We build robot cells that load lathes, and we need a pneumatic three-jaw centric gripper for the robot's wrist. It picks up rings and flanges from the inside, by opening its jaws, and must keep hold when the air fails.

1. Volume is 600 a year. Works cost should stay below 650 euros.
2. Each jaw moves 10 mm; all three move together.
3. Total opening force is 2,700 N at 6 bar, measured 20 mm above the body. It carries a 9 kg workpiece by friction (0.1, safety factor 2).
4. Without air, at least 780 N of opening force remains anywhere in the stroke.
5. Supply is filtered air of 4 to 6.5 bar. The jaws open in 0.1 s at 6 bar and still close at 4 bar.
6. The jaws together carry 2,000 N along the gripper's axis.
7. With the jaws open it fits in a circle of 145 mm and a height of 90 mm. Mass is at most 2.2 kg.
8. Our wrist plate has three M6 threads at 30, 150 and 270 degrees and two 5 mm pins at 12 and 168 degrees, all on a 90 mm circle. The jaws point to 90, 210 and 330 degrees.
9. Air comes through G1/8 fittings near 270 degrees, or without hoses through the plate, at radius 44 mm and 246 and 294 degrees.
10. Our fingers need two M6 threads per jaw, at radii 37 and 57 mm with the jaws open, each with a seat for a 10 mm centring sleeve, 4 mm deep.
11. It takes our 8 mm inductive or 4 mm magnetic switches for open and closed.
12. It works indoors, in dry air with some dust: IP40.
13. The maker is a precision machining shop. It has no money for casting or forging tools and nobody to fit sliding parts by hand. Our own fitters must be able to change seals with hand tools.

**Design reasoning**

## What the grip asks for

The workpiece needs 9 × 9.81 × 2 / 0.1 = 1,770 N, so 2,700 N covers it. Each jaw gives 900 N outward and carries 2,000 / 3 = 667 N along the axis.

The hard need is the 780 N without air. Whatever stores that force also resists closing, and 4 bar must beat it. These two limits size the cylinder.

## One piston, three radial strokes

| Choice | Option | At the brief's limits | Result |
|---|---|---|---|
| Drive | One cylinder per jaw | 900 N at 6 bar needs a 44 mm bore each, plus a linkage to centre them | Rejected |
| | One piston and three bell cranks | Three pivots, and line contact where each crank meets its jaw | Rejected |
| | One piston and a wedge with hooks | Broad faces push, T-heads pull back, one moving piece centres all three | Chosen |
| Grip without air | Check valve that traps air | Force fades with any leak | Rejected as the only hold |
| | Springs under the piston | Force stays | Chosen |
| Slope from the axis | 45 degrees | At friction 0.17, piston force × 0.71 before guide losses | Rejected |
| | 35.6 degrees | × 0.99 | Chosen |

The factors are 1 / tan(slope + friction angle), with a friction angle of 9.6 degrees. The piston gives about 4,260 N at the open end. At 45 degrees that leaves 3,020 N before any guide friction, too close to 2,700.

The slope turns 14.3 mm of piston travel into 10.25 mm. The hook first crosses 0.25 mm of play, so each jaw moves 10 mm.

## Air against springs

An 80 mm bore has 5,027 mm², or 3,016 N at 6 bar. Closing loses the rod's area: 4,826 mm² at 4 bar gives 1,930 N.

Six nested pairs of springs stand between a cup and the piston. The outer ones are 22 mm across of 2.25 mm wire with 11 active coils, the inner ones 16.7 mm of 1.7 mm wire with 15. The twelve together have 28.6 N/mm. From 95 mm free they are pressed to 51.6 mm open and 37.3 mm closed: 1,240 and 1,650 N. At the closed end 4 bar has 1,930 − 1,650 = 280 N to spare.

Without air, the jaws get about 0.78 of the springs' force at the open end when well greased and 0.635 with poor grease: 970 or 787 N. Springs 79 mm long would fit a cup 5.8 mm lower, but with the same 1,650 N closed they give 1,150 N open, or 730 N at the jaws with poor grease, 50 N short. The outer springs alone would give only 800 N open, or 800 × 0.78 = 620 N at the jaws even when well greased.

The inner springs are slender enough to bow, and lean on the outer ones. Both shorten alike, so they should hardly rub; wear there is to be tested.

A 63 mm bore fails. At 4 bar it closes with 1,170 N, so springs of the same proportions could give no more than about 880 N open. Even well greased, that leaves 880 × 0.78 = 690 N at the jaws without air, less than the 780 N needed.

## The hook at both ends of its travel

The wedge is a three-armed star on a 16 mm rod. Each arm ends in a T-head 14 mm wide and 3 mm thick, in a slanted slot of its jaw.

For pushing, the worst place is the closed end, where only 4 mm of the head's height is still inside the jaw. The face there is 14 × 4 / cos 35.6° = 69 mm². At 6.5 bar with closed springs, a third of 4,920 N presses on it with 2,820 N if friction is ignored, or 41 MPa. Case-hardened steel on both sides suits that. With the jaws open, the heads still overlap the jaws' lips by about 3 mm in height, so they can pull back.

If one jaw meets the work first, the rod takes its 900 N sideways. A bronze bush, 16 mm bore and 15 mm long, carries this at a mean of 3.8 MPa. If that jaw takes the whole drive at 6 bar, the mean is (3,016 + 1,650) × 0.99 / 240 = 19 MPa. The load acts above the bush, so its edges see more; wear there is to be tested. The piston's rim stands 0.15 mm clear, so only its seal touches the bore.

## Guides without hand fitting

The grip acts about 32 mm above the middle rib, a moment of 29 N m per jaw. Each jaw has three ribs a side. With the jaw open about 41 mm of their length is engaged, and the outer 1.6 mm of each flank bears. Peak pressure is 6 × 29,000 / (9.6 × 41²) = 11 MPa; a single rib a side would see 32 MPa. The wedge also lifts each jaw at its inner end, with 4,510 / 3 = 1,500 N at 6.5 bar. That counters much of the moment but adds to the axial load: (1,500 + 667) / (9.6 × 41) = 5.5 MPa on average.

The cost aim and the lack of fitters rule out guides ground or lapped to matched jaws. The grooves are milled and sized with one shaving broach; the jaws' flanks are ground. Any jaw is then meant to fit any guide, with about 0.023 mm of play per flank after anodising.

## Air and switches through a crowded body

Each G1/8 port meets a 3 mm drilling that also runs down to an M5 thread in the mounting face, so either supply works. M5 plugs close the holes in the mounting face. For supply through the plate they come out, and the customer plugs the G1/8 ports and puts O-rings in his plate. One drilling enters the spring room through a notch in the cup. The other rises to a pocket under the cylinder's roof. The piston seal stays 0.7 mm below that pocket.

An 8 mm switch stands under each jaw and looks at an adjustable steel cam. Two slots in the side take 4 mm magnetic switches. Three magnets in the piston mean that one faces the slots whichever way the wedge goes in.

## What each piece is made of

Housing and cup hold roughly 0.36 litres of metal. In steel that is about 2.8 kg, over the limit for the whole gripper, so both are aluminium. Bar stock suits 600 a year without casting tools.

| Piece | Material | Process |
|---|---|---|
| Housing | Aluminium 7075-T6 | Turned, milled, guides sized, hard anodised |
| Spring extension (cup) | Aluminium 7075-T6 | Turned, milled, hard anodised |
| Base jaws, 3 | 16MnCr5 | Milled, case-hardened, ground |
| Wedge hook | 16MnCr5 | Turned, milled, case-hardened, ground |
| Piston | Aluminium 6061-T6 | Turned, pockets milled, hard anodised |
| Springs, 6 + 6 | Spring steel | Coiled in opposite hands, ends ground, peened |
| Cover | Stainless 304, 1.5 mm | Laser-cut, countersunk |
| Sensor brackets, 3 | Aluminium 6061-T6 | Milled, anodised |
| Switch cams, 3 | 11SMnPb30 | Milled, zinc plated |
| Gasket | NBR-bound aramid-fibre sheet, 0.5 mm | Laser-cut |
| Label | PET film | Die-cut |

Bush, O-rings, magnets, pins, plugs and screws are bought.

## Closing the cup on its springs by hand

1. Press the bush and dowels into the housing and fit the rod seal.
2. Slide in the jaws with their cams, 7.5 mm past open. Lower the wedge onto their lips, then push each jaw in until the wedge drops and draws them home.
3. Give the piston its magnets and two O-rings, then fit it from below with its pin and M8 screw. Medium-strength thread compound locks the screw.
4. Turn the gripper onto its jaws. Add the gasket and springs, and lay the cup on top.

The slack springs hold the cup 43 mm off its seat. Three of the six joint screws are therefore 65 mm long and fully threaded, in holes tapped 47 mm deep with a long tap. They catch about three threads there and pull the cup home, a few turns at a time on each in rotation. The three 30 mm screws follow, then the plugs, cover, label and brackets. For a seal change the air that the check valve holds under the piston is let out by its hand vent first. Then the short ones come out, and the long ones let the springs down.

At 6.5 bar, with the springs closed, the joint carries 3,300 + 1,650 N, or 825 N per screw.

## Check against the brief

| Need | Verdict |
|---|---|
| 600 a year, 650 euros | Not costed. Bar stock, interchangeable jaws, O-rings and a bought bush serve it; the works cost, with the check valve, has yet to be worked out |
| 10 mm per jaw, together | Not shown: 10.25 − 0.25 = 10.0 mm at nominal sizes, with nothing in reserve. The tolerances of stroke and play have to be added up, and the stroke lengthened to cover them |
| 2,700 N at 6 bar | To be tested. Estimate: 3,430 N well greased, 1.5 mm short of open; 2,790 N with poor grease at the open end |
| 9 kg, friction 0.1, safety 2 | Met if the 2,700 N is confirmed; it needs 1,770 N |
| 780 N without air | To be tested. Estimate at the open end: 1,240 × 0.635 = 787 N with poor grease, about 970 N when well greased |
| Keep hold of 9 kg when the air fails | Missed with poor grease: 787 N, where 883 N are needed. It takes the check valve described below |
| Opens in 0.1 s | To be tested |
| Closes at 4 bar | To be tested; 280 N is left for friction at the closed end |
| 2,000 N axial | Met: 5.5 MPa mean at the guides, with the wedge's lift at 6.5 bar; about 16 MPa at their ends even if the grip's 11 MPa is added in full, where 7075-T6 yields above 400 MPa |
| 145 mm circle, 90 mm height | Met by the model: 128.6 and 86.1 mm; to be checked again with the check valve on its port |
| 2.2 kg | Estimate 2.06 kg without the check valve, to be weighed with it |
| Plate, fingers | Met: 6.6 mm bolt holes at 30, 150 and 270 degrees and 5 mm pin holes at 12 and 168, on a 90 mm circle; M6 at radii 37 and 57 mm, with 10 mm seats 4 mm deep |
| Air | Met: G1/8 at 255.5 and 284.5 degrees, M5 at radius 44 mm and 246 and 294 degrees; supply through the plate needs the customer's own G1/8 plugs, O-rings and check valve |
| Switches | Both kinds fit; switching to be tested |
| IP40 | Missed where a switch bore stays empty: it leaves a 7 mm opening, and a 1 mm wire must not enter. Plugs for these bores aren't in the model yet; with them, to be tested |
| No casting or forging tools, no hand fitting | Tools: met, all is cut from bar or sheet, coiled from wire, or bought. Fitting: not shown until tolerances are set that keep jaw, groove and coating within the 0.023 mm of play |
| Seals by hand tools | Met: the compound that locks the M8 screw is of medium strength, which a hand key can break |

Of the weak spots only the last is my trade-off. The first must change, and the next two are still open:

- Without air, 9 kg at friction 0.1 needs 883 N just to hang still. Good grease gives that with 10% to spare and poor grease falls short, so the guides must be regreased on schedule. Grease alone must not keep a workpiece from falling: a piloted check valve with a hand vent has to sit at the opening port, or in the plate if air comes that way, and back the springs until the robot has set the workpiece down. Its make and its pilot line from the closing port have to be worked out within the 22 mm between the port and the 145 mm circle and the 0.14 kg still free. Its holding time, its release at 4 bar and its effect on the 0.1 s have to be tested.
- Stronger springs would help there, but would use up the 280 N that closes the jaws at 4 bar. Longer and softer ones would need longer joint screws, and these already end 4 mm under the housing's top. As 787 N leaves hardly any reserve over 780 N, the grip has to be measured with poor grease. Springs 1% weak would already miss it, so their load tolerance must first be worked out against both limits.
- The guide ends have no wipers, so chips and coolant can get in. The housing has M3 holes for a dust cover, but the cover itself has yet to be drawn.
- A closed jaw can be pushed in by the 0.25 mm of hook play.

The model below doesn't have the check valve yet. I will not release it until the valve is in, valve and springs are tested, and the other open points above are settled.

design.py (build123d, millimetres) builds the pieces and their assembly, and ends with product, the parts list, where each made piece names the folder of its shop programs. Its other words: bodies: what moves as one, the first standing still; joins: how the copies of a body hold; joints: a tree, each at 0 in the pose drawn; stops: copies that meet at the end of a range; loops: pins that close a linkage; springs: their two ends; order: each copy with the way it comes from, and how far; show: about six seconds of the product at work; along: threaded on before the wire is fixed; yearly: how many are made in a year; spec: the ratings, loads, sizes and flows of such a product; aside: pushed off its place meanwhile; drives: what moves each axis; tools: tool points with their payload; tolerances: datums, sizes and fits that matter, by piece. Part 1 of 2:

FILE: design.py
"""Pneumatic three-jaw centric gripper, size 100, long stroke, with springs that keep an inside grip."""
from math import acos, atan, cos, degrees, radians, sin, sqrt, tan

from build123d import *


# Whole gripper
HEIGHT, HEAD_D, BASE_D = 85.1, 120, 102
JAW_ANGLES = (90, 210, 330)
SIDE_ANGLES = (30, 150, 270)
JAW_STROKE = 10
BACKLASH = 0.25  # a hook crosses the play of its slot before the jaw follows
WEDGE_THROW = JAW_STROKE + BACKLASH
PISTON_STROKE = 14.3  # the slides lean 35.6 degrees from the axis
WEDGE_SLOPE = WEDGE_THROW / PISTON_STROKE
WEDGE_ANGLE = degrees(atan(WEDGE_SLOPE))
LEAD, EDGE = 0.3, 0.5  # chamfers: mouths of small holes; edges and large bores
POINT = tan(radians(31))  # height of a drill's point over its radius

# Threads: major diameter, pitch, tap drill
M2_5, M3, M5, M6, M8 = (2.5, 0.45, 2.05), (3, 0.5, 2.5), (5, 0.8, 4.2), (6, 1, 5), (8, 1.25, 6.8)
G1_8 = (9.73, 0.907, 8.8)  # ISO 228 G1/8

# Housing; heights from its joint face
HOUSING_H, FLANGE_Z, LEDGE_Z, SLOPE_Z = 50, 19, 32, 42
SEAM = HEIGHT - HOUSING_H
FLAT_R, WALL_R, SLOPE_ANGLE, RIM_CHAMFER, SLOPE_EDGE = 50.5, 45, 35, 0.8, 0.5
SLOPE_TOP_R = WALL_R - (HOUSING_H - SLOPE_Z) * tan(radians(SLOPE_ANGLE))
LEDGE_EDGE, LEDGE_EDGE_ANGLES = 0.4, (degrees(acos(FLAT_R / (HEAD_D / 2))) - 1, 40)  # chamfer on the round ends of a ledge, up to its wall
BOLT_R, BOLT_D, SCALLOP_D = 45, 6.6, 11.5  # three M6 bolts on PCD 90
PUSHER_R, PUSHER_D, PUSHER_STEP_D, PUSHER_STEP = 28.5, 12, 13.5, 3.5
PUSHER_DEPTH = 24
PUSHER_SCREW_R, PUSHER_SCREW_Z = BOLT_R - SCALLOP_D / 2, 36  # countersunk M3 holes in the backs of the scallops
DUST_T, DUST_Z = 11, 27  # holes for an optional dust cover
DUST_THREAD, DUST_DRILL = 6, 8
DUST_R = sqrt((HEAD_D / 2) ** 2 - DUST_T ** 2)
LABEL_AT, LABEL_L, LABEL_W, LABEL_T, LABEL_GAP = (20.3, -33.4), 24, 9, 0.3, 0.3
COVER_D, COVER_T, RECESS_D, RECESS_DEPTH = 40.5, 1.5, 41.2, 1.3
COVER_SCREW_R, COVER_HEAD_D = 15.8, 6
COVER_SCREW_L, COVER_HOLE_D, COVER_THREAD, COVER_DRILL = 5, 3.4, 4.3, 5.1

# Cylinder
BORE_D, BORE_DEPTH, BORE_LEAD, SEAL_LEAD_ANGLE = 80, 21.5, 1.5, 15
POCKET_Z, POCKET_W, POCKET_R, POCKET_CORNER, POCKET_HUB_D = 24.2, 15.5, 27.5, 5.5, 20  # room for the lowered wedge
# A boss under the roof holds the rod's bush and, below it, the rod seal. The bush alone takes the side load when one jaw meets the work first
# (900 N are 4 MPa, the whole drive 19); the lands beside the seal and the piston's rim stand clear
BUSH_BORE_D, BUSH_D, BUSH_L, BUSH_SUNK, BUSH_OVER = 16, 18, 15, 1, 0.03  # ISO 4379 bush, s6 in an H7 seat
ROD_D, ROD_L, ROD_CLEAR_D, BOSS_D, SEAL_LAND = 15.97, 42, 16.3, 24, 1.2
ROD_RING, ROD_GROOVE_D, ROD_GROOVE_W = (16, 2), 19.3, 2.7
BUSH_Z = POCKET_Z - BUSH_SUNK - BUSH_L
ROD_RING_Z = BUSH_Z - SEAL_LAND - ROD_GROOVE_W / 2
BOSS_Z = ROD_RING_Z - ROD_GROOVE_W / 2 - SEAL_LAND

# Air
PORT_SPREAD, PORT_Z, PORT_FACE_R, PORT_FACE_D = 14.5, 10, 50, 15.5
PORT_A, PORT_B = 270 - PORT_SPREAD, 270 + PORT_SPREAD
# ISO 16030 ports. The thread runs out into a wide relief, and the drilling passes beside the thread and opens into that relief:
# a stud of up to 8 neither binds nor covers it
PORT_THREAD, PORT_RELIEF, PORT_DRILL, PORT_RELIEF_D = 6, 8.5, 8.8, 13.5
AIR_R, AIR_D, AIR_SPREAD = 44, 3, 24
AIR_A, AIR_B = 270 - AIR_SPREAD, 270 + AIR_SPREAD
AIR_POCKET_D, AIR_POCKET_W, AIR_POCKET_R = 16, 1.5, 37  # leads B above the piston
AIR_NOTCH_W, AIR_NOTCH_DEPTH = 4, 4  # leads A under the piston
PLUG_L, PLUG_SUNK, PLUG_THREAD, PLUG_DRILL = 5, 0.5, 7, 9
PURGE_ANGLE, PURGE_T, PURGE_Z = 150, -9, 28
PURGE_DRILL = 38

# Jaws; x from the inner end, z from the underside
JAW_Z, JAW_H, JAW_W, JAW_END_R = 30, 21, 18, 63
JAW_L = 45
JAW_R = JAW_END_R - JAW_L
PAD_L, PAD_STEP, PAD_EDGE = 32, 2.6, 0.25
FINGER_END, FINGER_PITCH, SLEEVE_D, SLEEVE_DEPTH, SLEEVE_LEAD = 6, 20, 10, 4, 0.4  # seats for centring sleeves 10 h6
FINGER_X = (JAW_L - FINGER_END - FINGER_PITCH, JAW_L - FINGER_END)
FINGER_THREAD, FINGER_DRILL = 12, 13.5  # the inner hole; the outer one runs into the cam's channel
RIB_FIRST, RIB_PITCH, RIB_COUNT, RIB_TIP, RIB_ANGLE, RIB_ROOT_W, RIB_OVER_W = 3, 4.5, 3, 1.1, 15, 18.6, 25.6
RIB_Z = [RIB_FIRST + k * RIB_PITCH for k in range(RIB_COUNT)]
RIB_SHOULDER = 14  # where the rib roots step in to the jaw's width
RIB_BEARING_Y, RIB_RELIEF_ANGLE = 11.2, 10  # inside its bearing band a flank leans less and falls away, so the wheel runs out and leaves no ridge
RIB_LEAD = 0.4  # lead-in at the inner end
FLANK_PLAY, SIDE_PLAY, FLOOR_PLAY = 0.035, 0.2, 0.3  # anodising takes 0.012 of each
GUIDE_RUNOUT = 3  # the guides run this far past the axis
CHANNEL_W, CHANNEL_H = 12.5, 7
CHANNEL_L, CHANNEL_RELIEF_D, CHANNEL_RELIEF_IN = 16.5, 3, 1  # corner reliefs let the cam go right to the end

# Wedge hook; z from the underside of its head
WEDGE_Z, WEDGE_H, WEDGE_D, WEDGE_W, WEDGE_CORNER = 38.8, 9.5, 49.5, 14, 5.5
SLIDE_TOP_R = 18.5  # where the pushing face meets the top of the jaw's step
HOOK_T, LIP_T, NECK_W = 3, 5.5, 7  # T-head, the jaw's lips behind it, the neck between them
LIP_NOSE, LIP_CORNER = 1.5, 1.5  # the lips end blunt, this thick, where the hook takes them with the jaws open
SLIDE_PLAY, HOOK_SIDE_PLAY, LIP_PLAY = 0.2, 0.25, 0.3  # enough for slots that stay as hardened
RELIEF_W, RELIEF_DEPTH = 1.3, 0.2  # run-out for grinding the rod
PISTON_SCREW_L, ROD_THREAD, ROD_DRILL = 16, 13.5, 16
PIN_R, PIN_D, PIN_L, PIN_PLAY, PIN_ROOM = 6, 2, 8, 0.1, 4  # a pin, captive under the screw's head, clocks the piston on the rod

# Spring extension and gasket
# The screws clamp the fibre gasket between flat faces at about 25 MPa, whatever the sheet's thickness; the dowels locate it
GASKET_T, GASKET_GAP, GASKET_D, GASKET_BORE_D, EYE_D = 0.5, 0.45, 88, 80.4, 10.5
EXTENSION_H, SEAM_EDGE = SEAM - GASKET_GAP, 0.2
CUP_D, CUP_FLOOR = 78, 16.8  # the floor stops the lowered piston
WELL_D, FLOOR_T = 21, 2.3  # room for the piston's hub and screw; floor under it and under the springs
SCREW_SPREAD, SCREW_L, SCREW_SEAT, SCREW_HOLE_D, SCREW_SINK_D = 24, 30, 16, 5.5, 9.5
DRAW_SCREW_L = 65  # three of the six screws hold in their threads while the springs are still slack: they draw the joint shut, and let it down for service
SHORT_ANGLES, DRAW_ANGLES = ([a + s * SCREW_SPREAD for a in JAW_ANGLES] for s in (-1, 1))
SCREW_ANGLES = SHORT_ANGLES + DRAW_ANGLES
SCREW_THREAD, SCREW_DRILL, DRAW_THREAD, DRAW_DRILL = 12, 14.5, 47, HOUSING_H + 1  # the draw screws' holes are drilled through, so the long tap has room
DOWEL_ANGLES, DOWEL_D, DOWEL_L, DOWEL_DEPTH = (12, 168), 5, 14, 8  # ISO 2338 pins on PCD 90
DOWEL_DRILL_D, DOWEL_DRILL = 4.8, 10
PRESS, SLIP = 0.02, 0.03  # reamed under and over a pin's size

# Switches
SENSOR_R, SENSOR_D, SENSOR_PLAY, SENSOR_NIP, RELIEF_D = 51, 8, 0.2, 0.3, 13  # inductive switches of 8
SENSOR_STOP_D, SENSOR_STOP_T = 7, 0.5  # a lip in the guide's floor stops the switch 1 under the cam
SENSOR_STOP_Z = JAW_Z - FLOOR_PLAY - SENSOR_STOP_T
SEAT_R, BRACKET_T, BRACKET_W, BRACKET_H, BRACKET_Z, BRACKET_CORNER = 49, 8, 20, 16, -1, 1
BRACKET_STEP = 0.8  # the seat runs on this far into the extension
BRACKET_SCREWS = ((6.5, 4), (6.5, 12), (-6.5, 8))
BRACKET_SINK_D, BRACKET_SINK, M3_CLEAR = 6, 3.3, 3.4
BRACKET_SCREW_L, BRACKET_THREAD, BRACKET_DRILL = 10, 6.2, 7
SWITCH_ANGLE, SWITCH_PITCH, SWITCH_SLOT_W, NOTCH_W = 48.5, 6, 3.5, 12
SWITCH_R, SWITCH_D, SWITCH_DEPTH = 45, 4.2, 30  # C-slots for magnetic switches of 4
NOTCH_R, NOTCH_LOW_R, NOTCH_CORNER = 48, 42.5, 3.5
CAM_L, CAM_W, CAM_H, CAM_CORNER, CAM_Z = 7, 12.3, 6.5, 2.5, 3.5
CAM_GAP = 4  # to the end of the channel; set to 0 it covers the switch's axis with the jaws open, set to 9.5 with the jaws closed
CAM_SCREW_T, SPINDLE_L, SPINDLE_HOLE_D, CAM_LOCK_L = 2.6, 16, 2.9, 12  # the spindle pulls, the clamp screw pushes: each locks the other
SPINDLE_SINK_D, SPINDLE_SINK = 4.8, 2.7
SPINDLE_WEB, SPINDLE_ROOM_L, SPINDLE_ROOM_W, SPINDLE_ROOM_H = 4.5, 8.5, 4, 5.3  # the thread runs through a web into a pocket
SPINDLE_ROOM_X = JAW_L - CHANNEL_L - SPINDLE_WEB - SPINDLE_ROOM_L / 2

# Piston; z from the underside of its skirt
PISTON_D, SKIRT_D, RIM_H, STOP_D, STOP_H, CROWN_T = 79.7, 76, 6.5, 32, 0.5, 2.2
PISTON_Z = CUP_FLOOR + PISTON_STROKE - SEAM
PISTON_H = BORE_DEPTH - PISTON_Z
BOSS_PLAY, SOCKET_D, HUB_D, HUB_WEB, PISTON_HOLE_D = 0.5, 16, 20, 4.5, 8.5
BOSS_ROOM_Z, SOCKET_Z = BOSS_Z - BOSS_PLAY - PISTON_Z, WEDGE_Z - ROD_L - PISTON_Z
HUB_Z = SOCKET_Z - HUB_WEB
SOCKET_RING_Z = BOSS_ROOM_Z - SEAL_LAND - ROD_GROOVE_W / 2
PISTON_RING, PISTON_GROOVE_D, PISTON_GROOVE_W, PISTON_LAND = (75, 2.5), 75.7, 3.3, 1.7
PISTON_RING_Z = PISTON_H - STOP_H - PISTON_LAND - PISTON_GROOVE_W / 2
MAGNET_R, MAGNET_D, MAGNET_H, MAGNET_PLAY = 33, 6, 3, 0.1
MAGNET_ANGLES = [SWITCH_ANGLE + 120 * k for k in range(3)]  # one faces the C-slots, whichever way the wedge goes in

# Springs: six nested pairs, wound opposite ways, with ground ends. They push with 1240 N open and 1650 N closed, where 4 bar give 1930 N.
# Corrected shear stress is 680 to 910 MPa outside and 655 to 870 inside, and each stays 8 clear of solid (EN 13906-1). The outer ones keep the slender inner ones from buckling
SPRING, INNER_SPRING, SPRING_FREE = (22, 2.25, 11), (16.7, 1.7, 15), 95  # outside diameter, wire, active coils
SPRING_R, SPRING_POCKET_D, SPRING_LEAD = 25.4, 22.8, 2  # the wide lead-in of the extension's pockets finds the springs' free ends
SPRING_ANGLES = [SWITCH_ANGLE + 30 + 60 * k for k in range(6)]
SPRING_POCKET = PISTON_H - STOP_H - CROWN_T
SPRING_L = SEAM + PISTON_Z + SPRING_POCKET - FLOOR_T

UP, DOWN = (Align.CENTER, Align.CENTER, Align.MIN), (Align.CENTER, Align.CENTER, Align.MAX)
OUTWARD = (Align.MIN, Align.CENTER)


def polar(r, angle, t=0):
    """The point r out along angle and t to the left of that line."""
    a = radians(angle)
    return r * cos(a) - t * sin(a), r * sin(a) + t * cos(a)


def facing(angle, r, t=0, z=0):
    """A plane that looks outward along angle, with its x to the left of that line and its y up."""
    return Plane((*polar(r, angle, t), z), x_dir=(*polar(0, angle, 1), 0), z_dir=(*polar(1, angle), 0))


def radial(angle):
    """The upright plane through the axis, with its x outward along angle and its y up."""
    return Plane((0, 0, 0), x_dir=(*polar(1, angle), 0), z_dir=(*polar(0, angle, -1), 0))


def under(r, angle, t=0, z=0):
    """A plane on an underside."""
    return Plane((*polar(r, angle, t), z), z_dir=(0, 0, -1))


def slide(angle, z0, r0=0):
    """The pushing face of the wedge for the jaw at angle, in a piece whose origin lies z0 above the joint face and r0 from the axis: x down the slope, z out of the wedge."""
    a = radians(WEDGE_ANGLE)
    return Plane((*polar(SLIDE_TOP_R - r0, angle), JAW_Z + JAW_H - PAD_STEP - z0), x_dir=(*polar(sin(a), angle), -cos(a)), z_dir=(*polar(cos(a), angle), sin(a)))


def outline(points):
    with BuildSketch() as shape:
        with BuildLine():
            Polyline(*points, close=True)
        make_face()
    return shape.sketch


def turned(points):
    """The solid that the (radius, height) points sweep about z."""
    with BuildPart() as body:
        revolve(Plane.XZ * outline(points), Axis.Z)
    return body.part


def hole(*steps, lead=LEAD, point=False, above=0):
    """A hole to subtract, along -z: (diameter, depth) steps, a chamfered mouth, and a flat floor or a drill's point."""
    mouth = steps[0][0] / 2 + lead
    points = [(0, above), (mouth, above)] + [(mouth, 0)] * bool(above and lead)
    top = lead
    for d, depth in steps:
        points += [(d / 2, -top)] * bool(top) + [(d / 2, -depth)]
        top = depth
    return turned(points + [(0, -top - point * POINT * d / 2)])


def tapped(thread, length, drilled, **words):
    return hole((thread[0], length), (thread[2], drilled), **{"point": True, **words})


def rib_half(y):
    """Half the thickness of a rib at y from the jaw's middle."""
    return RIB_TIP / 2 + (RIB_OVER_W / 2 - y) * tan(radians(RIB_ANGLE))


RIB_BASE = 2 * rib_half(RIB_BEARING_Y) + (2 * RIB_BEARING_Y - RIB_ROOT_W) * tan(radians(RIB_RELIEF_ANGLE))  # thickness of a relieved rib at its root


def ribbed(top, side=0, flank=0, floor=0, relieved=False):
    """The section of a jaw, or with play that of its guide: (y, z) points."""
    root, tip, grow = RIB_ROOT_W / 2 + side, RIB_OVER_W / 2 + side, flank / cos(radians(RIB_ANGLE))
    rib = [(root, RIB_BASE / 2), (RIB_BEARING_Y, rib_half(RIB_BEARING_Y))] if relieved else [(root, rib_half(root))]
    rib.append((tip, rib_half(tip)))
    half = [(root, -floor)]
    for z in RIB_Z:
        half += [(y, z - h - grow) for y, h in rib] + [(y, z + h + grow) for y, h in reversed(rib)]
    half += [(root, RIB_SHOULDER + floor), (JAW_W / 2 + side, RIB_SHOULDER + floor), (JAW_W / 2 + side, top)]
    return half + [(-y, z) for y, z in reversed(half)]


GUIDE = [(y, JAW_Z + z) for y, z in ribbed(JAW_H, SIDE_PLAY, FLANK_PLAY, FLOOR_PLAY)]


def housing_inside():
    """The inside of the housing, from the joint face round the boss and up to the bush."""
    bore, boss, rod, groove = BORE_D / 2, BOSS_D / 2, ROD_CLEAR_D / 2, ROD_GROOVE_W / 2
    return [(bore + BORE_LEAD * tan(radians(SEAL_LEAD_ANGLE)), 0), (bore, BORE_LEAD), (bore, BORE_DEPTH), (boss, BORE_DEPTH), (boss, BOSS_Z + EDGE), (boss - EDGE, BOSS_Z),
            (rod + LEAD, BOSS_Z), (rod, BOSS_Z + LEAD), (rod, ROD_RING_Z - groove), (ROD_GROOVE_D / 2, ROD_RING_Z - groove), (ROD_GROOVE_D / 2, ROD_RING_Z + groove),
            (rod, ROD_RING_Z + groove), (rod, BUSH_Z), (BUSH_D / 2, BUSH_Z)]


def make_housing():
    head, base, recess, seat = HEAD_D / 2, BASE_D / 2, RECESS_D / 2, HOUSING_H - RECESS_DEPTH
    slot = JAW_W / 2 + SIDE_PLAY
    with BuildPart() as housing:
        # Round blank: cylinder with the rod's boss, flange and the recess for the cover
        add(turned(housing_inside() + [(BUSH_D / 2, seat), (recess, seat), (recess, HOUSING_H - LEAD), (recess + LEAD, HOUSING_H),
                                       (head, HOUSING_H), (head, FLANGE_Z + LEAD), (head - LEAD, FLANGE_Z),
                                       (base, FLANGE_Z), (base, SEAM_EDGE), (base - SEAM_EDGE, 0)]))
        # Three sides: flat, bolt ledge, wall, and a slope that is chamfered all round
        side = outline([(FLAT_R, FLANGE_Z), (FLAT_R, LEDGE_Z - LEAD), (FLAT_R - LEAD, LEDGE_Z), (WALL_R, LEDGE_Z), (WALL_R, SLOPE_Z),
                        (SLOPE_TOP_R, HOUSING_H), (HEAD_D, HOUSING_H), (HEAD_D, FLANGE_Z)])
        for angle in SIDE_ANGLES:
            extrude(radial(angle) * side, amount=head, both=True, mode=Mode.SUBTRACT)
        slopes = housing.faces().filter_by(GeomType.PLANE).filter_by(lambda face: abs(face.normal_at().Z - sin(radians(SLOPE_ANGLE))) < 1e-4)
        chamfer([edge for face in slopes for edge in face.edges()], SLOPE_EDGE)
        # A scallop with broken edges over each bolt hole
        bolts = [(*polar(BOLT_R, a), LEDGE_Z) for a in SIDE_ANGLES]
        with Locations(bolts):
            Cylinder(SCALLOP_D / 2, HOUSING_H, align=UP, mode=Mode.SUBTRACT)
        scallops = [housing.faces().filter_by(GeomType.CYLINDER).sort_by_distance(at)[0] for at in bolts]
        chamfer([edge for face in scallops for edge in face.edges() if edge.center().Z > LEDGE_Z + 1], LEAD)
        with Locations(bolts):
            add(hole((BOLT_D, LEDGE_Z), lead=LEDGE_EDGE), mode=Mode.SUBTRACT)
        # Chamfers on the rim of the top and on the round ends of the ledges
        add(turned([(head - RIM_CHAMFER, HOUSING_H), (head, HOUSING_H), (head, HOUSING_H - RIM_CHAMFER)]), mode=Mode.SUBTRACT)
        corner, (first, last) = outline([(head - LEDGE_EDGE, LEDGE_Z), (head, LEDGE_Z), (head, LEDGE_Z - LEDGE_EDGE)]), LEDGE_EDGE_ANGLES
        for angle in SIDE_ANGLES:
            for start in (first, -last):
                revolve(radial(angle + start) * corner, Axis.Z, last - first, mode=Mode.SUBTRACT)
        # Multi-tooth guides, and the pocket for the wedge in their floor
        for angle in JAW_ANGLES:
            extrude(facing(angle, -GUIDE_RUNOUT) * outline(GUIDE), amount=HEAD_D, dir=(*polar(1, angle), 0), mode=Mode.SUBTRACT)
            edges = outline([(-slot, HOUSING_H - EDGE), (slot, HOUSING_H - EDGE), (slot + EDGE, HOUSING_H), (-slot - EDGE, HOUSING_H)])
            extrude(facing(angle, 0) * edges, amount=HEAD_D, dir=(*polar(1, angle), 0), mode=Mode.SUBTRACT)
        with BuildSketch(Plane.XY.offset(POCKET_Z)):
            with PolarLocations(POCKET_R / 2, 3, JAW_ANGLES[0]):
                RectangleRounded(POCKET_R, POCKET_W, POCKET_CORNER)
            Circle(POCKET_HUB_D / 2)
        extrude(amount=JAW_Z - POCKET_Z, mode=Mode.SUBTRACT)
        with Locations((0, 0, POCKET_Z)):
            add(hole((BUSH_D, 2 * EDGE), lead=EDGE), mode=Mode.SUBTRACT)
        # Top: pusher bores with their set-screw holes, cover screws, label pocket
        with Locations([(*polar(PUSHER_R, a), HOUSING_H) for a in SIDE_ANGLES]):
            add(hole((PUSHER_STEP_D, PUSHER_STEP), (PUSHER_D, PUSHER_DEPTH), lead=LEAD), mode=Mode.SUBTRACT)
        with Locations([facing(a, PUSHER_SCREW_R + EDGE, z=PUSHER_SCREW_Z) for a in SIDE_ANGLES]):
            add(hole((M3[0], PUSHER_SCREW_R - PUSHER_R), lead=LEAD + EDGE), mode=Mode.SUBTRACT)
        with Locations([(*polar(COVER_SCREW_R, a), seat) for a in SIDE_ANGLES]):
            add(tapped(M3, COVER_THREAD, COVER_DRILL, point=False), mode=Mode.SUBTRACT)
        with BuildSketch(Plane.XY.offset(HOUSING_H)):
            with Locations(LABEL_AT):
                SlotOverall(LABEL_L + 2 * LABEL_GAP, LABEL_W + 2 * LABEL_GAP)
        extrude(amount=-LABEL_T, mode=Mode.SUBTRACT)
        # Under each jaw: seat and bore for an inductive switch, holes for its bracket and for a dust cover
        with BuildSketch():
            with PolarLocations(SEAT_R, 3, JAW_ANGLES[0]):
                Rectangle(BRACKET_T, BASE_D, align=OUTWARD)
        extrude(amount=FLANGE_Z, mode=Mode.SUBTRACT)
        with PolarLocations(SENSOR_R, 3, JAW_ANGLES[0]):
            Cylinder((SENSOR_D + SENSOR_PLAY) / 2, SENSOR_STOP_Z, align=UP, mode=Mode.SUBTRACT)
            Cylinder(SENSOR_STOP_D / 2, JAW_Z, align=UP, mode=Mode.SUBTRACT)
        with Locations([facing(a, SEAT_R, t, BRACKET_Z + z) for a in JAW_ANGLES for t, z in BRACKET_SCREWS]):
            add(tapped(M3, BRACKET_THREAD, BRACKET_DRILL), mode=Mode.SUBTRACT)
        with Locations([facing(a, DUST_R, t, DUST_Z) for a in JAW_ANGLES for t in (-DUST_T, DUST_T)]):
            add(tapped(M3, DUST_THREAD, DUST_DRILL, above=1), mode=Mode.SUBTRACT)
        # Two C-slots for magnetic switches, in a notch of the cylinder
        with BuildSketch():
            with PolarLocations(NOTCH_R + NOTCH_W / 2, 1, SWITCH_ANGLE):
                RectangleRounded(NOTCH_W, NOTCH_W, NOTCH_CORNER)
        extrude(amount=FLANGE_Z, mode=Mode.SUBTRACT)
        for t in (-SWITCH_PITCH / 2, SWITCH_PITCH / 2):
            with Locations(under(SWITCH_R, SWITCH_ANGLE, t)):
                add(hole((SWITCH_D, SWITCH_DEPTH), lead=0, point=True), mode=Mode.SUBTRACT)
            with BuildSketch(facing(SWITCH_ANGLE, SWITCH_R, t)):
                SlotCenterToCenter(2 * LEDGE_Z, SWITCH_SLOT_W, rotation=90)
            extrude(amount=head - SWITCH_R, mode=Mode.SUBTRACT)
        # Air: two G1/8 ports, their drillings, the pocket under the roof, and the purge port
        with Locations([facing(a, PORT_FACE_R, z=PORT_Z) for a in (PORT_A, PORT_B)]):
            Cylinder(PORT_FACE_D / 2, base - PORT_FACE_R + 1, align=UP, mode=Mode.SUBTRACT)
            add(hole((G1_8[0], PORT_THREAD), (PORT_RELIEF_D, PORT_RELIEF), (G1_8[2], PORT_DRILL)), mode=Mode.SUBTRACT)
        for angle, depth in ((AIR_A, PORT_Z + AIR_D), (AIR_B, BORE_DEPTH)):
            with Locations(under(AIR_R, angle)):
                add(hole((AIR_D, depth), lead=0, point=True), mode=Mode.SUBTRACT)
        with Locations((*polar(AIR_POCKET_R, AIR_B), BORE_DEPTH)):
            Cylinder(AIR_POCKET_D / 2, AIR_POCKET_W, align=DOWN, mode=Mode.SUBTRACT)
        with Locations(facing(PURGE_ANGLE, FLAT_R, PURGE_T, PURGE_Z)):
            add(tapped(M5, PLUG_THREAD, PURGE_DRILL), mode=Mode.SUBTRACT)
        # Joint face: screws and dowels of the extension
        with Locations([under(BOLT_R, a) for a in SHORT_ANGLES]):
            add(tapped(M5, SCREW_THREAD, SCREW_DRILL), mode=Mode.SUBTRACT)
        with Locations([under(BOLT_R, a) for a in DRAW_ANGLES]):
            add(tapped(M5, DRAW_THREAD, DRAW_DRILL), mode=Mode.SUBTRACT)
        with Locations([under(BOLT_R, a) for a in DOWEL_ANGLES]):
            add(hole((DOWEL_D - PRESS, DOWEL_DEPTH), (DOWEL_DRILL_D, DOWEL_DRILL), point=True), mode=Mode.SUBTRACT)
    return housing.part


def lead_ways():
    """Reliefs for the leads of the inductive and the magnetic switches."""
    with BuildSketch() as ways:
        with PolarLocations(SENSOR_R, 3, JAW_ANGLES[0]):
            Circle(RELIEF_D / 2)
        with PolarLocations(NOTCH_LOW_R + NOTCH_W, 1, SWITCH_ANGLE):
            RectangleRounded(2 * NOTCH_W, NOTCH_W, NOTCH_CORNER)
    return ways.sketch


def make_extension():
    base, cup, well = BASE_D / 2, CUP_D / 2, WELL_D / 2
    with BuildPart() as extension:
        add(turned([(0, 0), (base - EDGE, 0), (base, EDGE), (base, EXTENSION_H - SEAM_EDGE), (base - SEAM_EDGE, EXTENSION_H),
                    (cup + EDGE, EXTENSION_H), (cup, EXTENSION_H - EDGE), (cup, CUP_FLOOR), (well, CUP_FLOOR), (well, FLOOR_T), (0, FLOOR_T)]))
        with Locations([(*polar(SPRING_R, a), CUP_FLOOR) for a in SPRING_ANGLES]):
            add(hole((SPRING_POCKET_D, CUP_FLOOR - FLOOR_T), lead=SPRING_LEAD), mode=Mode.SUBTRACT)
        extrude(lead_ways(), amount=EXTENSION_H, mode=Mode.SUBTRACT)
        with BuildSketch(Plane.XY.offset(EXTENSION_H)):
            with PolarLocations(SEAT_R, 3, JAW_ANGLES[0]):
                Rectangle(BRACKET_T, BASE_D, align=OUTWARD)
        extrude(amount=-BRACKET_STEP, mode=Mode.SUBTRACT)
        # Mounting face: M6 bolts and 5 mm dowels on PCD 90, screws of the joint, M5 direct air connections
        with Locations([under(BOLT_R, a) for a in SIDE_ANGLES]):
            add(hole((BOLT_D, EXTENSION_H)), mode=Mode.SUBTRACT)
        with Locations([under(BOLT_R, a) for a in DOWEL_ANGLES]):
            add(hole((DOWEL_D + SLIP, EXTENSION_H)), mode=Mode.SUBTRACT)
        with Locations([(*polar(BOLT_R, a), EXTENSION_H) for a in DOWEL_ANGLES]):
            add(hole((DOWEL_D + SLIP, 2 * LEAD)), mode=Mode.SUBTRACT)
        with Locations([under(BOLT_R, a) for a in SCREW_ANGLES]):
            add(hole((SCREW_SINK_D, SCREW_SEAT), (SCREW_HOLE_D, EXTENSION_H), lead=0), mode=Mode.SUBTRACT)
        with Locations([under(AIR_R, a) for a in (AIR_A, AIR_B)]):
            add(tapped(M5, PLUG_THREAD, PLUG_DRILL), mode=Mode.SUBTRACT)
            Cylinder(AIR_D / 2, EXTENSION_H, align=DOWN, mode=Mode.SUBTRACT)
        with BuildSketch(Plane.XY.offset(EXTENSION_H)):
            with PolarLocations(AIR_R - AIR_NOTCH_W, 1, AIR_A):
                SlotCenterToCenter(2 * AIR_NOTCH_W, AIR_NOTCH_W)
        extrude(amount=-AIR_NOTCH_DEPTH, mode=Mode.SUBTRACT)
    return extension.part


GASKET_HOLES = [(d, polar(r, a)) for d, r, angles in ((BOLT_D, BOLT_R, SIDE_ANGLES), (SCREW_HOLE_D, BOLT_R, SCREW_ANGLES), (DOWEL_D + PIN_PLAY, BOLT_R, DOWEL_ANGLES),
                                                      (AIR_D, AIR_R, (AIR_A, AIR_B))) for a in angles]


def make_gasket():
    """A narrow ring, with eyes round the bolts, screws, dowels and air drillings."""
    with BuildPart() as gasket:
        with BuildSketch():
            Circle(GASKET_D / 2)
            with Locations([at for _, at in GASKET_HOLES]):
                Circle(EYE_D / 2)
            add(lead_ways(), mode=Mode.SUBTRACT)
            Circle(GASKET_BORE_D / 2, mode=Mode.SUBTRACT)
            for d, at in GASKET_HOLES:
                with Locations(at):
                    Circle(d / 2, mode=Mode.SUBTRACT)
        extrude(amount=GASKET_T)
    return gasket.part


JAW_SLIDE = slide(0, JAW_Z, JAW_R)
SLOT_W, SLOT_T, GAP_W = WEDGE_W + 2 * HOOK_SIDE_PLAY, HOOK_T + SLIDE_PLAY, NECK_W + 2 * HOOK_SIDE_PLAY
LIP_END = (SLOT_T + LIP_NOSE) / WEDGE_SLOPE - (SLIDE_TOP_R - JAW_R) / sin(radians(WEDGE_ANGLE))  # down the slope to the lips' noses


def make_jaw():
    with BuildPart() as jaw:
        extrude(Plane.YZ * outline(ribbed(JAW_H, relieved=True)), amount=JAW_L, dir=(1, 0, 0))
        # Lead-in: both sides of the inner end are chamfered, round the ribs
        end = jaw.faces().sort_by(Axis.X)[0]
        chamfer([edge for edge in end.edges() if 0 < edge.center().Z < JAW_H], RIB_LEAD)
        # The inner end steps down to pass under the cover
        with Locations((0, 0, JAW_H)):
            Box(2 * (JAW_L - PAD_L), JAW_W, PAD_STEP, align=DOWN, mode=Mode.SUBTRACT)
        chamfer(jaw.edges().group_by(Axis.Z)[-1], PAD_EDGE)
        # Slanted T-slot for the wedge hook, and the room for its hub behind the lips; the slot cutter leaves its corners sharp
        with Locations(JAW_SLIDE):
            Box(2 * JAW_L, SLOT_W, SLOT_T, align=DOWN, mode=Mode.SUBTRACT)
            Box(2 * JAW_L, GAP_W, JAW_L, align=DOWN, mode=Mode.SUBTRACT)
        with Locations(JAW_SLIDE.offset(-SLOT_T - LIP_T)):
            Box(2 * JAW_L, SLOT_W, JAW_L, align=DOWN, mode=Mode.SUBTRACT)
        # Blunt noses on the lips
        with BuildSketch(JAW_SLIDE.offset(-SLOT_T)):
            RectangleRounded(2 * LIP_END, SLOT_W, LIP_CORNER)
        extrude(amount=-LIP_T, mode=Mode.SUBTRACT)
        # Finger holes: M6 with seats for centring sleeves
        with Locations([(x, 0, JAW_H) for x in FINGER_X]):
            add(hole((SLEEVE_D, SLEEVE_DEPTH), (M6[0], FINGER_THREAD), (M6[2], FINGER_DRILL), point=True, lead=SLEEVE_LEAD), mode=Mode.SUBTRACT)
        with Locations((FINGER_X[1], 0, CHANNEL_H)):
            Cylinder(M6[0] / 2, JAW_H - CHANNEL_H, align=UP, mode=Mode.SUBTRACT)
        # Channel for the switch cam, the thread of its spindle, and the pocket behind that
        with BuildSketch():
            with Locations((JAW_L, 0)):
                Rectangle(2 * CHANNEL_L, CHANNEL_W)
            with Locations([(JAW_L - CHANNEL_L + CHANNEL_RELIEF_IN, side * (CHANNEL_W / 2 - CHANNEL_RELIEF_IN)) for side in (-1, 1)]):
                Circle(CHANNEL_RELIEF_D / 2)
        extrude(amount=CHANNEL_H, mode=Mode.SUBTRACT)
        with BuildSketch():
            with Locations((SPINDLE_ROOM_X, CAM_SCREW_T)):
                SlotOverall(SPINDLE_ROOM_L, SPINDLE_ROOM_W)
        extrude(amount=SPINDLE_ROOM_H, mode=Mode.SUBTRACT)
        with Locations(facing(0, JAW_L - CHANNEL_L, CAM_SCREW_T, CAM_Z)):
            Cylinder(M2_5[0] / 2, JAW_L - CHANNEL_L - SPINDLE_ROOM_X, align=DOWN, mode=Mode.SUBTRACT)
    return jaw.part


def make_wedge():
    rod = ROD_D / 2
    with BuildPart() as wedge:
        # Three arms out of a turned head
        with BuildSketch() as star:
            with PolarLocations(0, 3, JAW_ANGLES[0]):
                Rectangle(WEDGE_D, WEDGE_W, align=OUTWARD)
            fillet(star.vertices().sort_by_distance((0, 0, 0))[:3], WEDGE_CORNER)
            Circle(WEDGE_D / 2, mode=Mode.INTERSECT)
        extrude(amount=WEDGE_H)
        add(turned([(0, 0), (rod - RELIEF_DEPTH, 0), (rod - RELIEF_DEPTH, -RELIEF_W), (rod, -RELIEF_W), (rod, BORE_LEAD - ROD_L), (rod - BORE_LEAD * tan(radians(SEAL_LEAD_ANGLE)), -ROD_L), (0, -ROD_L)]))
        # Each arm: the pushing face, and a groove on each side for the jaw's lips; the slot cutter leaves its corners sharp
        for angle in JAW_ANGLES:
            face = slide(angle, WEDGE_Z)
            with Locations(face):
                Box(WEDGE_D, 2 * WEDGE_W, WEDGE_W, align=UP, mode=Mode.SUBTRACT)
            with Locations(face.offset(-HOOK_T)):
                with Locations((WEDGE_H / 2, -WEDGE_W / 2), (WEDGE_H / 2, WEDGE_W / 2)):
                    Box(3 * WEDGE_H, WEDGE_W - NECK_W, SLIDE_PLAY + LIP_T + LIP_PLAY, align=DOWN, mode=Mode.SUBTRACT)
        with Locations(under(0, 0, z=-ROD_L)):
            add(tapped(M8, ROD_THREAD, ROD_DRILL, lead=0), mode=Mode.SUBTRACT)
        with Locations(under(PIN_R, SWITCH_ANGLE, z=-ROD_L)):
            add(hole((PIN_D + PIN_PLAY, PIN_ROOM), lead=0, point=True), mode=Mode.SUBTRACT)
    return wedge.part


def make_piston():
    rim, skirt, hub, top, room, socket = PISTON_D / 2, SKIRT_D / 2, HUB_D / 2, PISTON_H - STOP_H, BOSS_D / 2 + BOSS_PLAY, SOCKET_D / 2
    ring_low, ring_high = (PISTON_RING_Z + way * PISTON_GROOVE_W / 2 for way in (-1, 1))
    seal_low, seal_high = (SOCKET_RING_Z + way * ROD_GROOVE_W / 2 for way in (-1, 1))
    # Outside: hub, skirt, rim with the seal's groove, crown and stop ring
    outside = [(hub - EDGE, HUB_Z), (hub, HUB_Z + EDGE), (hub, 0), (skirt - EDGE, 0), (skirt, EDGE), (skirt, top - RIM_H), (rim - LEAD, top - RIM_H), (rim, top - RIM_H + LEAD),
               (rim, ring_low), (PISTON_GROOVE_D / 2, ring_low), (PISTON_GROOVE_D / 2, ring_high), (rim, ring_high),
               (rim, top - EDGE), (rim - EDGE, top), (STOP_D / 2, top), (STOP_D / 2, PISTON_H)]
    # Inside: room for the housing's boss, socket for the rod with its seal's groove, hole for the screw
    inside = [(room + EDGE, PISTON_H), (room, PISTON_H - EDGE), (room, BOSS_ROOM_Z), (socket + LEAD, BOSS_ROOM_Z), (socket, BOSS_ROOM_Z - LEAD),
              (socket, seal_high), (ROD_GROOVE_D / 2, seal_high), (ROD_GROOVE_D / 2, seal_low), (socket, seal_low), (socket, SOCKET_Z), (PISTON_HOLE_D / 2, SOCKET_Z), (PISTON_HOLE_D / 2, HUB_Z)]
    with BuildPart() as piston:
        add(turned(outside + inside))
        with Locations([under(SPRING_R, a) for a in SPRING_ANGLES]):
            add(hole((SPRING_POCKET_D, SPRING_POCKET), lead=EDGE), mode=Mode.SUBTRACT)
        with Locations([(*polar(MAGNET_R, a), top) for a in MAGNET_ANGLES]):
            add(hole((MAGNET_D + MAGNET_PLAY, MAGNET_H)), mode=Mode.SUBTRACT)
        with Locations(under(PIN_R, SWITCH_ANGLE, z=HUB_Z)):
            Cylinder((PIN_D + PIN_PLAY) / 2, HUB_WEB, align=DOWN, mode=Mode.SUBTRACT)
    return piston.part


def coil(outside, wire, _):
    # The room that a coil takes, jaws open
    with BuildPart() as spring:
        Cylinder(outside / 2, SPRING_L, align=UP)
        Cylinder(outside / 2 - wire, SPRING_L, align=UP, mode=Mode.SUBTRACT)
    return spring.part


def make_spring():
    return coil(*SPRING)


def make_inner_spring():
    return coil(*INNER_SPRING)


def make_cover():
    with BuildPart() as cover:
        Cylinder(COVER_D / 2, COVER_T, align=UP)
        with Locations([(*polar(COVER_SCREW_R, a), COVER_T) for a in SIDE_ANGLES]):
            CounterSinkHole(COVER_HOLE_D / 2, COVER_HEAD_D / 2, counter_sink_angle=90)
    return cover.part


BRACKET_BORE = SENSOR_R - SEAT_R - SENSOR_PLAY / 2 - SENSOR_NIP  # the groove is shallow by SENSOR_NIP, so the screws squeeze the switch


def make_bracket():
    """Lies on its back: x across, y up the gripper, z outward."""
    with BuildPart() as bracket:
        with BuildSketch():
            RectangleRounded(BRACKET_W, BRACKET_H, BRACKET_CORNER, align=(Align.CENTER, Align.MIN))
        extrude(amount=BRACKET_T)
        with BuildSketch(Plane.XZ):
            with Locations((0, BRACKET_BORE)):
                Circle(SENSOR_D / 2)
        extrude(amount=-BRACKET_H, mode=Mode.SUBTRACT)
        with Locations([(x, y, BRACKET_T) for x, y in BRACKET_SCREWS]):
            CounterBoreHole(M3_CLEAR / 2, BRACKET_SINK_D / 2, BRACKET_SINK)
    return bracket.part


def make_cam():
    with BuildPart() as cam:
        with BuildSketch():
            RectangleRounded(CAM_W, CAM_H, CAM_CORNER)
        extrude(amount=CAM_L)
        with Locations((CAM_SCREW_T, 0, CAM_L)):
            CounterBoreHole(SPINDLE_HOLE_D / 2, SPINDLE_SINK_D / 2, SPINDLE_SINK)
        with Locations((-CAM_SCREW_T, 0, CAM_L)):
            Hole(M3[0] / 2)
    return cam.part


def make_label():
    with BuildPart() as label:
        with BuildSketch():
            SlotOverall(LABEL_L, LABEL_W)
        extrude(amount=LABEL_T)
    return label.part


# Standard parts
CAP_HEADS = {2.5: (4.5, 2), 3: (5.5, 2.5), 5: (8.5, 4)}  # ISO 4762: head diameter, key
BUTTON_D, BUTTON_H, BUTTON_RIM, BUTTON_TOP_D, BUTTON_KEY = 14, 4.4, 0.7, 5.8, 5  # ISO 7380 M8
SET_KEYS = {3: 1.5, 5: 2.5}  # ISO 4026


def key_socket(across, depth):
    with BuildPart() as socket:
        with BuildSketch():
            RegularPolygon(across / 2, 6, major_radius=False)
        extrude(amount=-depth)
    return socket.part


def make_cap_screw(d, length):
    head, key = CAP_HEADS[d]
    with BuildPart() as screw:
        Cylinder(head / 2, d, align=UP)
        Cylinder(d / 2, length, align=DOWN)
        chamfer([screw.edges().group_by(Axis.Z)[k][0] for k in (0, -1)], d / 10)
        with Locations((0, 0, d)):
            add(key_socket(key, 0.55 * d), mode=Mode.SUBTRACT)
    return screw.part


def make_piston_screw():
    head, top = BUTTON_D / 2, BUTTON_TOP_D / 2
    with BuildPart() as screw:
        with BuildSketch(Plane.XZ):
            with BuildLine():
                Polyline((top, BUTTON_H), (0, BUTTON_H), (0, 0), (head, 0), (head, BUTTON_RIM))
                RadiusArc((head, BUTTON_RIM), (top, BUTTON_H), -head)
            make_face()
        revolve(axis=Axis.Z)
        Cylinder(M8[0] / 2, PISTON_SCREW_L, align=DOWN)
        chamfer(screw.edges().sort_by(Axis.Z)[0], M8[0] / 10)
        with Locations((0, 0, BUTTON_H)):
            add(key_socket(BUTTON_KEY, 0.6 * BUTTON_H), mode=Mode.SUBTRACT)
    return screw.part


def make_set_screw(d, length):
    with BuildPart() as screw:
        Cylinder(d / 2, length, align=DOWN)
        chamfer(screw.edges().sort_by(Axis.Z)[0], 0.12 * d)
        add(key_socket(SET_KEYS[d], 0.4 * length), mode=Mode.SUBTRACT)
    return screw.part


COVER_HEAD_H = (COVER_HEAD_D - M3[0]) / 2


def make_cover_screw():
    shank = M3[0] / 2
    with BuildPart() as screw:
        add(turned([(0, 0), (COVER_HEAD_D / 2, 0), (shank, -COVER_HEAD_H), (shank, LEAD - COVER_SCREW_L), (shank - LEAD, -COVER_SCREW_L), (0, -COVER_SCREW_L)]))
        add(key_socket(2, 1.2), mode=Mode.SUBTRACT)
    return screw.part


def make_pin(d, length):
    with BuildPart() as pin:
        Cylinder(d / 2, length, align=UP)
        chamfer(pin.edges().filter_by(GeomType.CIRCLE), d / 10)
    return pin.part


def make_bush():
    with BuildPart() as bush:
        Cylinder((BUSH_D + BUSH_OVER) / 2, BUSH_L, align=UP)
        Hole(BUSH_BORE_D / 2)
        chamfer(bush.edges().filter_by(GeomType.CIRCLE), LEAD)
    return bush.part


def make_o_ring(bore, cord):
    with BuildPart() as ring:
        Torus((bore + cord) / 2, cord / 2)
    return ring.part


def make_magnet():
    with BuildPart() as magnet:
        Cylinder(MAGNET_D / 2, MAGNET_H, align=UP)
        chamfer(magnet.edges().filter_by(GeomType.CIRCLE), 0.15)
    return magnet.part

# Heights and radii in the assembly, jaws open
JAW_AT, PISTON_AT, WEDGE_AT, COVER_AT = SEAM + JAW_Z, SEAM + PISTON_Z, SEAM + WEDGE_Z, HEIGHT - RECESS_DEPTH
CAM_FACE_R = JAW_END_R - CHANNEL_L + CAM_GAP + CAM_L

if __name__ == "__main__":
    housing, extension, gasket, jaw, wedge, piston = make_housing(), make_extension(), make_gasket(), make_jaw(), make_wedge(), make_piston()
    spring, inner_spring, cover, bracket, cam, label = make_spring(), make_inner_spring(), make_cover(), make_bracket(), make_cam(), make_label()
    cover_screw, bracket_screw, extension_screw, draw_screw = make_cover_screw(), make_cap_screw(3, BRACKET_SCREW_L), make_cap_screw(5, SCREW_L), make_cap_screw(5, DRAW_SCREW_L)
    piston_screw, spindle, cam_lock, plug = make_piston_screw(), make_cap_screw(2.5, SPINDLE_L), make_set_screw(3, CAM_LOCK_L), make_set_screw(5, PLUG_L)
    bush, magnet = make_bush(), make_magnet()
    dowel, pin, rod_ring, piston_ring = make_pin(DOWEL_D, DOWEL_L), make_pin(PIN_D, PIN_L), make_o_ring(*ROD_RING), make_o_ring(*PISTON_RING)
    assembly = Compound(children=[
        Pos(0, 0, SEAM) * housing,  # Housing-1
        Location() * extension,  # Spring extension-1
        Pos(0, 0, (EXTENSION_H + SEAM - GASKET_T) / 2) * gasket,  # Gasket-1
        *[Location((*polar(JAW_R, a), JAW_AT), a) * jaw for a in JAW_ANGLES],  # Base jaw
        Pos(0, 0, WEDGE_AT) * wedge,  # Wedge hook-1
        Pos(0, 0, PISTON_AT) * piston,  # Piston-1
        *[Pos(*polar(SPRING_R, a), FLOOR_T) * spring for a in SPRING_ANGLES],  # Spring
        *[Pos(*polar(SPRING_R, a), FLOOR_T) * inner_spring for a in SPRING_ANGLES],  # Inner spring
        Pos(0, 0, COVER_AT) * cover,  # Cover-1
        *[facing(a, SEAT_R, z=SEAM + BRACKET_Z).location * bracket for a in JAW_ANGLES],  # Sensor bracket
        *[facing(a, CAM_FACE_R - CAM_L, z=JAW_AT + CAM_Z).location * cam for a in JAW_ANGLES],  # Switch cam
        Pos(*LABEL_AT, HEIGHT - LABEL_T) * label,  # Label-1
        *[Pos(*polar(COVER_SCREW_R, a), COVER_AT + COVER_T) * cover_screw for a in SIDE_ANGLES],  # Cover screw
        *[facing(a, SEAT_R + BRACKET_T - BRACKET_SINK, t, SEAM + BRACKET_Z + z).location * bracket_screw for a in JAW_ANGLES for t, z in BRACKET_SCREWS],  # Bracket screw
        *[under(BOLT_R, a, z=SCREW_SEAT).location * extension_screw for a in SHORT_ANGLES],  # Extension screw
        *[under(BOLT_R, a, z=SCREW_SEAT).location * draw_screw for a in DRAW_ANGLES],  # Draw screw
        under(0, 0, z=PISTON_AT + HUB_Z).location * piston_screw,  # Piston screw-1
        *[facing(a, CAM_FACE_R - SPINDLE_SINK, CAM_SCREW_T, JAW_AT + CAM_Z).location * spindle for a in JAW_ANGLES],  # Cam spindle
        *[facing(a, JAW_END_R - CHANNEL_L + CAM_LOCK_L, -CAM_SCREW_T, JAW_AT + CAM_Z).location * cam_lock for a in JAW_ANGLES],  # Cam clamp screw
        *[under(AIR_R, a, z=PLUG_SUNK).location * plug for a in (AIR_A, AIR_B)],  # Port plug
        facing(PURGE_ANGLE, FLAT_R - PLUG_SUNK, PURGE_T, SEAM + PURGE_Z).location * plug,  # Port plug-3
        *[Pos(*polar(BOLT_R, a), SEAM + DOWEL_DEPTH - DOWEL_L) * dowel for a in DOWEL_ANGLES],  # Dowel
        Pos(*polar(PIN_R, SWITCH_ANGLE), PISTON_AT + HUB_Z) * pin,  # Piston pin-1
        Pos(0, 0, SEAM + BUSH_Z) * bush,  # Rod bush-1
        Pos(0, 0, SEAM + ROD_RING_Z) * rod_ring,  # Rod seal-1
        Pos(0, 0, PISTON_AT + SOCKET_RING_Z) * rod_ring,  # Rod seal-2
        Pos(0, 0, PISTON_AT + PISTON_RING_Z) * piston_ring,  # Piston seal-1
        *[Pos(*polar(MAGNET_R, a), PISTON_AT + PISTON_H - STOP_H - MAGNET_H) * magnet for a in MAGNET_ANGLES],  # Magnet
    ])


def copies(name, count, first=1):
    return [f"{name}-{k}" for k in range(first, first + count)]


def out(angle):
    return [*polar(1, angle), 0]


JAWS = list(enumerate(JAW_ANGLES, 1))
HOOKS = {k: slide(a, -SEAM) for k, a in JAWS}
HOOK_AT = {k: face.from_local_coords((WEDGE_H, 0, -HOOK_T / 2)) for k, face in HOOKS.items()}
ABOVE, BELOW = [0, 0, 1], [0, 0, -1]
JAW_ASIDE = 7.5  # how far past open the jaws stand to let the wedge in
AIR_FORCE, PEAK_FORCE = 3000, 3250  # N on the 80 bore at 6 and 6.5 bar
OPENING_FORCE, OPENING_TIME, AXIAL_LOAD, MOST_BAR = 2700, 0.1, 2000, 6.5  # N over all three jaws, from air and springs; seconds; N along the axis

product = {
    "name": "Pneumatic three-jaw centric gripper",
    "yearly": 600,
    "pieces": {
        "Housing": {"folder": "housing", "material": "aluminium 7075-T6", "finish": "#857c52 anodised aluminium"},
        "Spring extension": {"folder": "extension", "material": "aluminium 7075-T6", "finish": "#6f6649 anodised aluminium"},
        "Gasket": {"folder": "gasket", "material": "card", "finish": "#2b2f2c card"},
        "Base jaw": {"folder": "jaw", "material": "case-hardening steel 16MnCr5", "finish": "blackened steel"},
        "Wedge hook": {"folder": "wedge", "material": "case-hardening steel 16MnCr5", "finish": "blackened steel"},
        "Piston": {"folder": "piston", "material": "aluminium 6061-T6", "finish": "#857c52 anodised aluminium"},
        "Spring": {"folder": "spring", "material": "spring steel", "finish": "blackened steel"},
        "Inner spring": {"folder": "inner_spring", "material": "spring steel", "finish": "blackened steel"},
        "Cover": {"folder": "cover", "material": "stainless steel 304", "finish": "brushed stainless steel"},
        "Sensor bracket": {"folder": "bracket", "material": "aluminium 6061-T6", "finish": "#2c2d30 anodised aluminium"},
        "Switch cam": {"folder": "switch_cam", "material": "free-cutting steel 11SMnPb30", "finish": "zinc steel"},
        "Label": {"folder": "label", "material": "PET", "finish": "#1f2f5c plastic"},
        "Cover screw": {"bought": f"DIN 7991 countersunk socket screw M3x{COVER_SCREW_L}", "material": "steel", "finish": "blackened steel",
                        "threads": [{"male": True, "d": M3[0], "pitch": M3[1], "from": [0, 0, -COVER_HEAD_H], "to": [0, 0, -COVER_SCREW_L]}]},
        "Bracket screw": {"bought": f"ISO4762 M3x{BRACKET_SCREW_L}", "finish": "stainless steel"},
        "Extension screw": {"bought": f"ISO4762 M5x{SCREW_L}"},
        "Draw screw": {"bought": f"fully threaded cap screw M5x{DRAW_SCREW_L}, DIN 912", "material": "steel", "finish": "blackened steel",
                       "threads": [{"male": True, "d": M5[0], "pitch": M5[1], "from": [0, 0, -3 * M5[1]], "to": [0, 0, -DRAW_SCREW_L]}]},
        "Piston screw": {"bought": f"ISO7380 M8x{PISTON_SCREW_L}", "finish": "blackened steel"},
        "Cam spindle": {"bought": f"ISO4762 M2.5x{SPINDLE_L}"},
        "Cam clamp screw": {"bought": f"ISO4026 M3x{CAM_LOCK_L}"},
        "Port plug": {"bought": f"ISO4026 M5x{PLUG_L}"},
        "Dowel": {"bought": f"ISO2338 {DOWEL_D}x{DOWEL_L}"},
        "Piston pin": {"bought": f"ISO2338 {PIN_D}x{PIN_L}"},
        "Rod bush": {"bought": f"ISO 4379 plain bearing bush C {BUSH_BORE_D}x{BUSH_D}x{BUSH_L}", "material": "phosphor bronze", "finish": "bronze"},
        "Rod seal": {"bought": "ORING {}x{}".format(*ROD_RING), "material": "rubber NBR"},
        "Piston seal": {"bought": "ORING {}x{}".format(*PISTON_RING), "material": "rubber NBR"},
        "Magnet": {"bought": f"MAGNET {MAGNET_D}x{MAGNET_H}"},
    },
    "bodies": {
        "frame": ["Housing-1"],
        "piston": ["Piston-1", "Wedge hook-1", "Piston screw-1", "Piston pin-1", "Piston seal-1", "Rod seal-2", *copies("Magnet", 3)],
        **{f"jaw {k}": [f"{name}-{k}" for name in ("Base jaw", "Switch cam", "Cam spindle", "Cam clamp screw")] for k, _ in JAWS},
    },
    "joins": [*([dowel, "Housing-1", "press"] for dowel in copies("Dowel", 2)), ["Rod bush-1", "Housing-1", "press"],
              # Medium-strength anaerobic compound locks the piston screw and seals the plugs; hand keys can break it
              ["Piston screw-1", "Wedge hook-1", "glue"], *([plug, "Spring extension-1", "glue"] for plug in copies("Port plug", 2)), ["Port plug-3", "Housing-1", "glue"],
              *([magnet, "Piston-1", "glue"] for magnet in copies("Magnet", 3)), ["Label-1", "Housing-1", "glue"]],
    "joints": [
        {"name": "piston", "type": "slide", "on": "frame", "moves": "piston", "at": [0, 0, SEAM + BUSH_Z + BUSH_L / 2], "axis": ABOVE, "range": [-PISTON_STROKE, 0]},
        *({"name": f"jaw {k}", "type": "slide", "on": "frame", "moves": f"jaw {k}", "at": [*polar(JAW_R + JAW_L / 2, a), JAW_AT + RIB_Z[1]], "axis": out(a),
           "range": [-WEDGE_THROW, 0]} for k, a in JAWS),
    ],
    "loops": [{"between": [f"jaw {k}", "piston"], "type": "slot", "at": list(HOOK_AT[k]), "axis": list(face.y_dir), "along": list(face.x_dir)} for k, face in HOOKS.items()],
    "stops": [{"joint": "piston", "at": 0, "between": ["Piston-1", "Housing-1"]}, {"joint": "piston", "at": -PISTON_STROKE, "between": ["Piston-1", "Spring extension-1"]}],
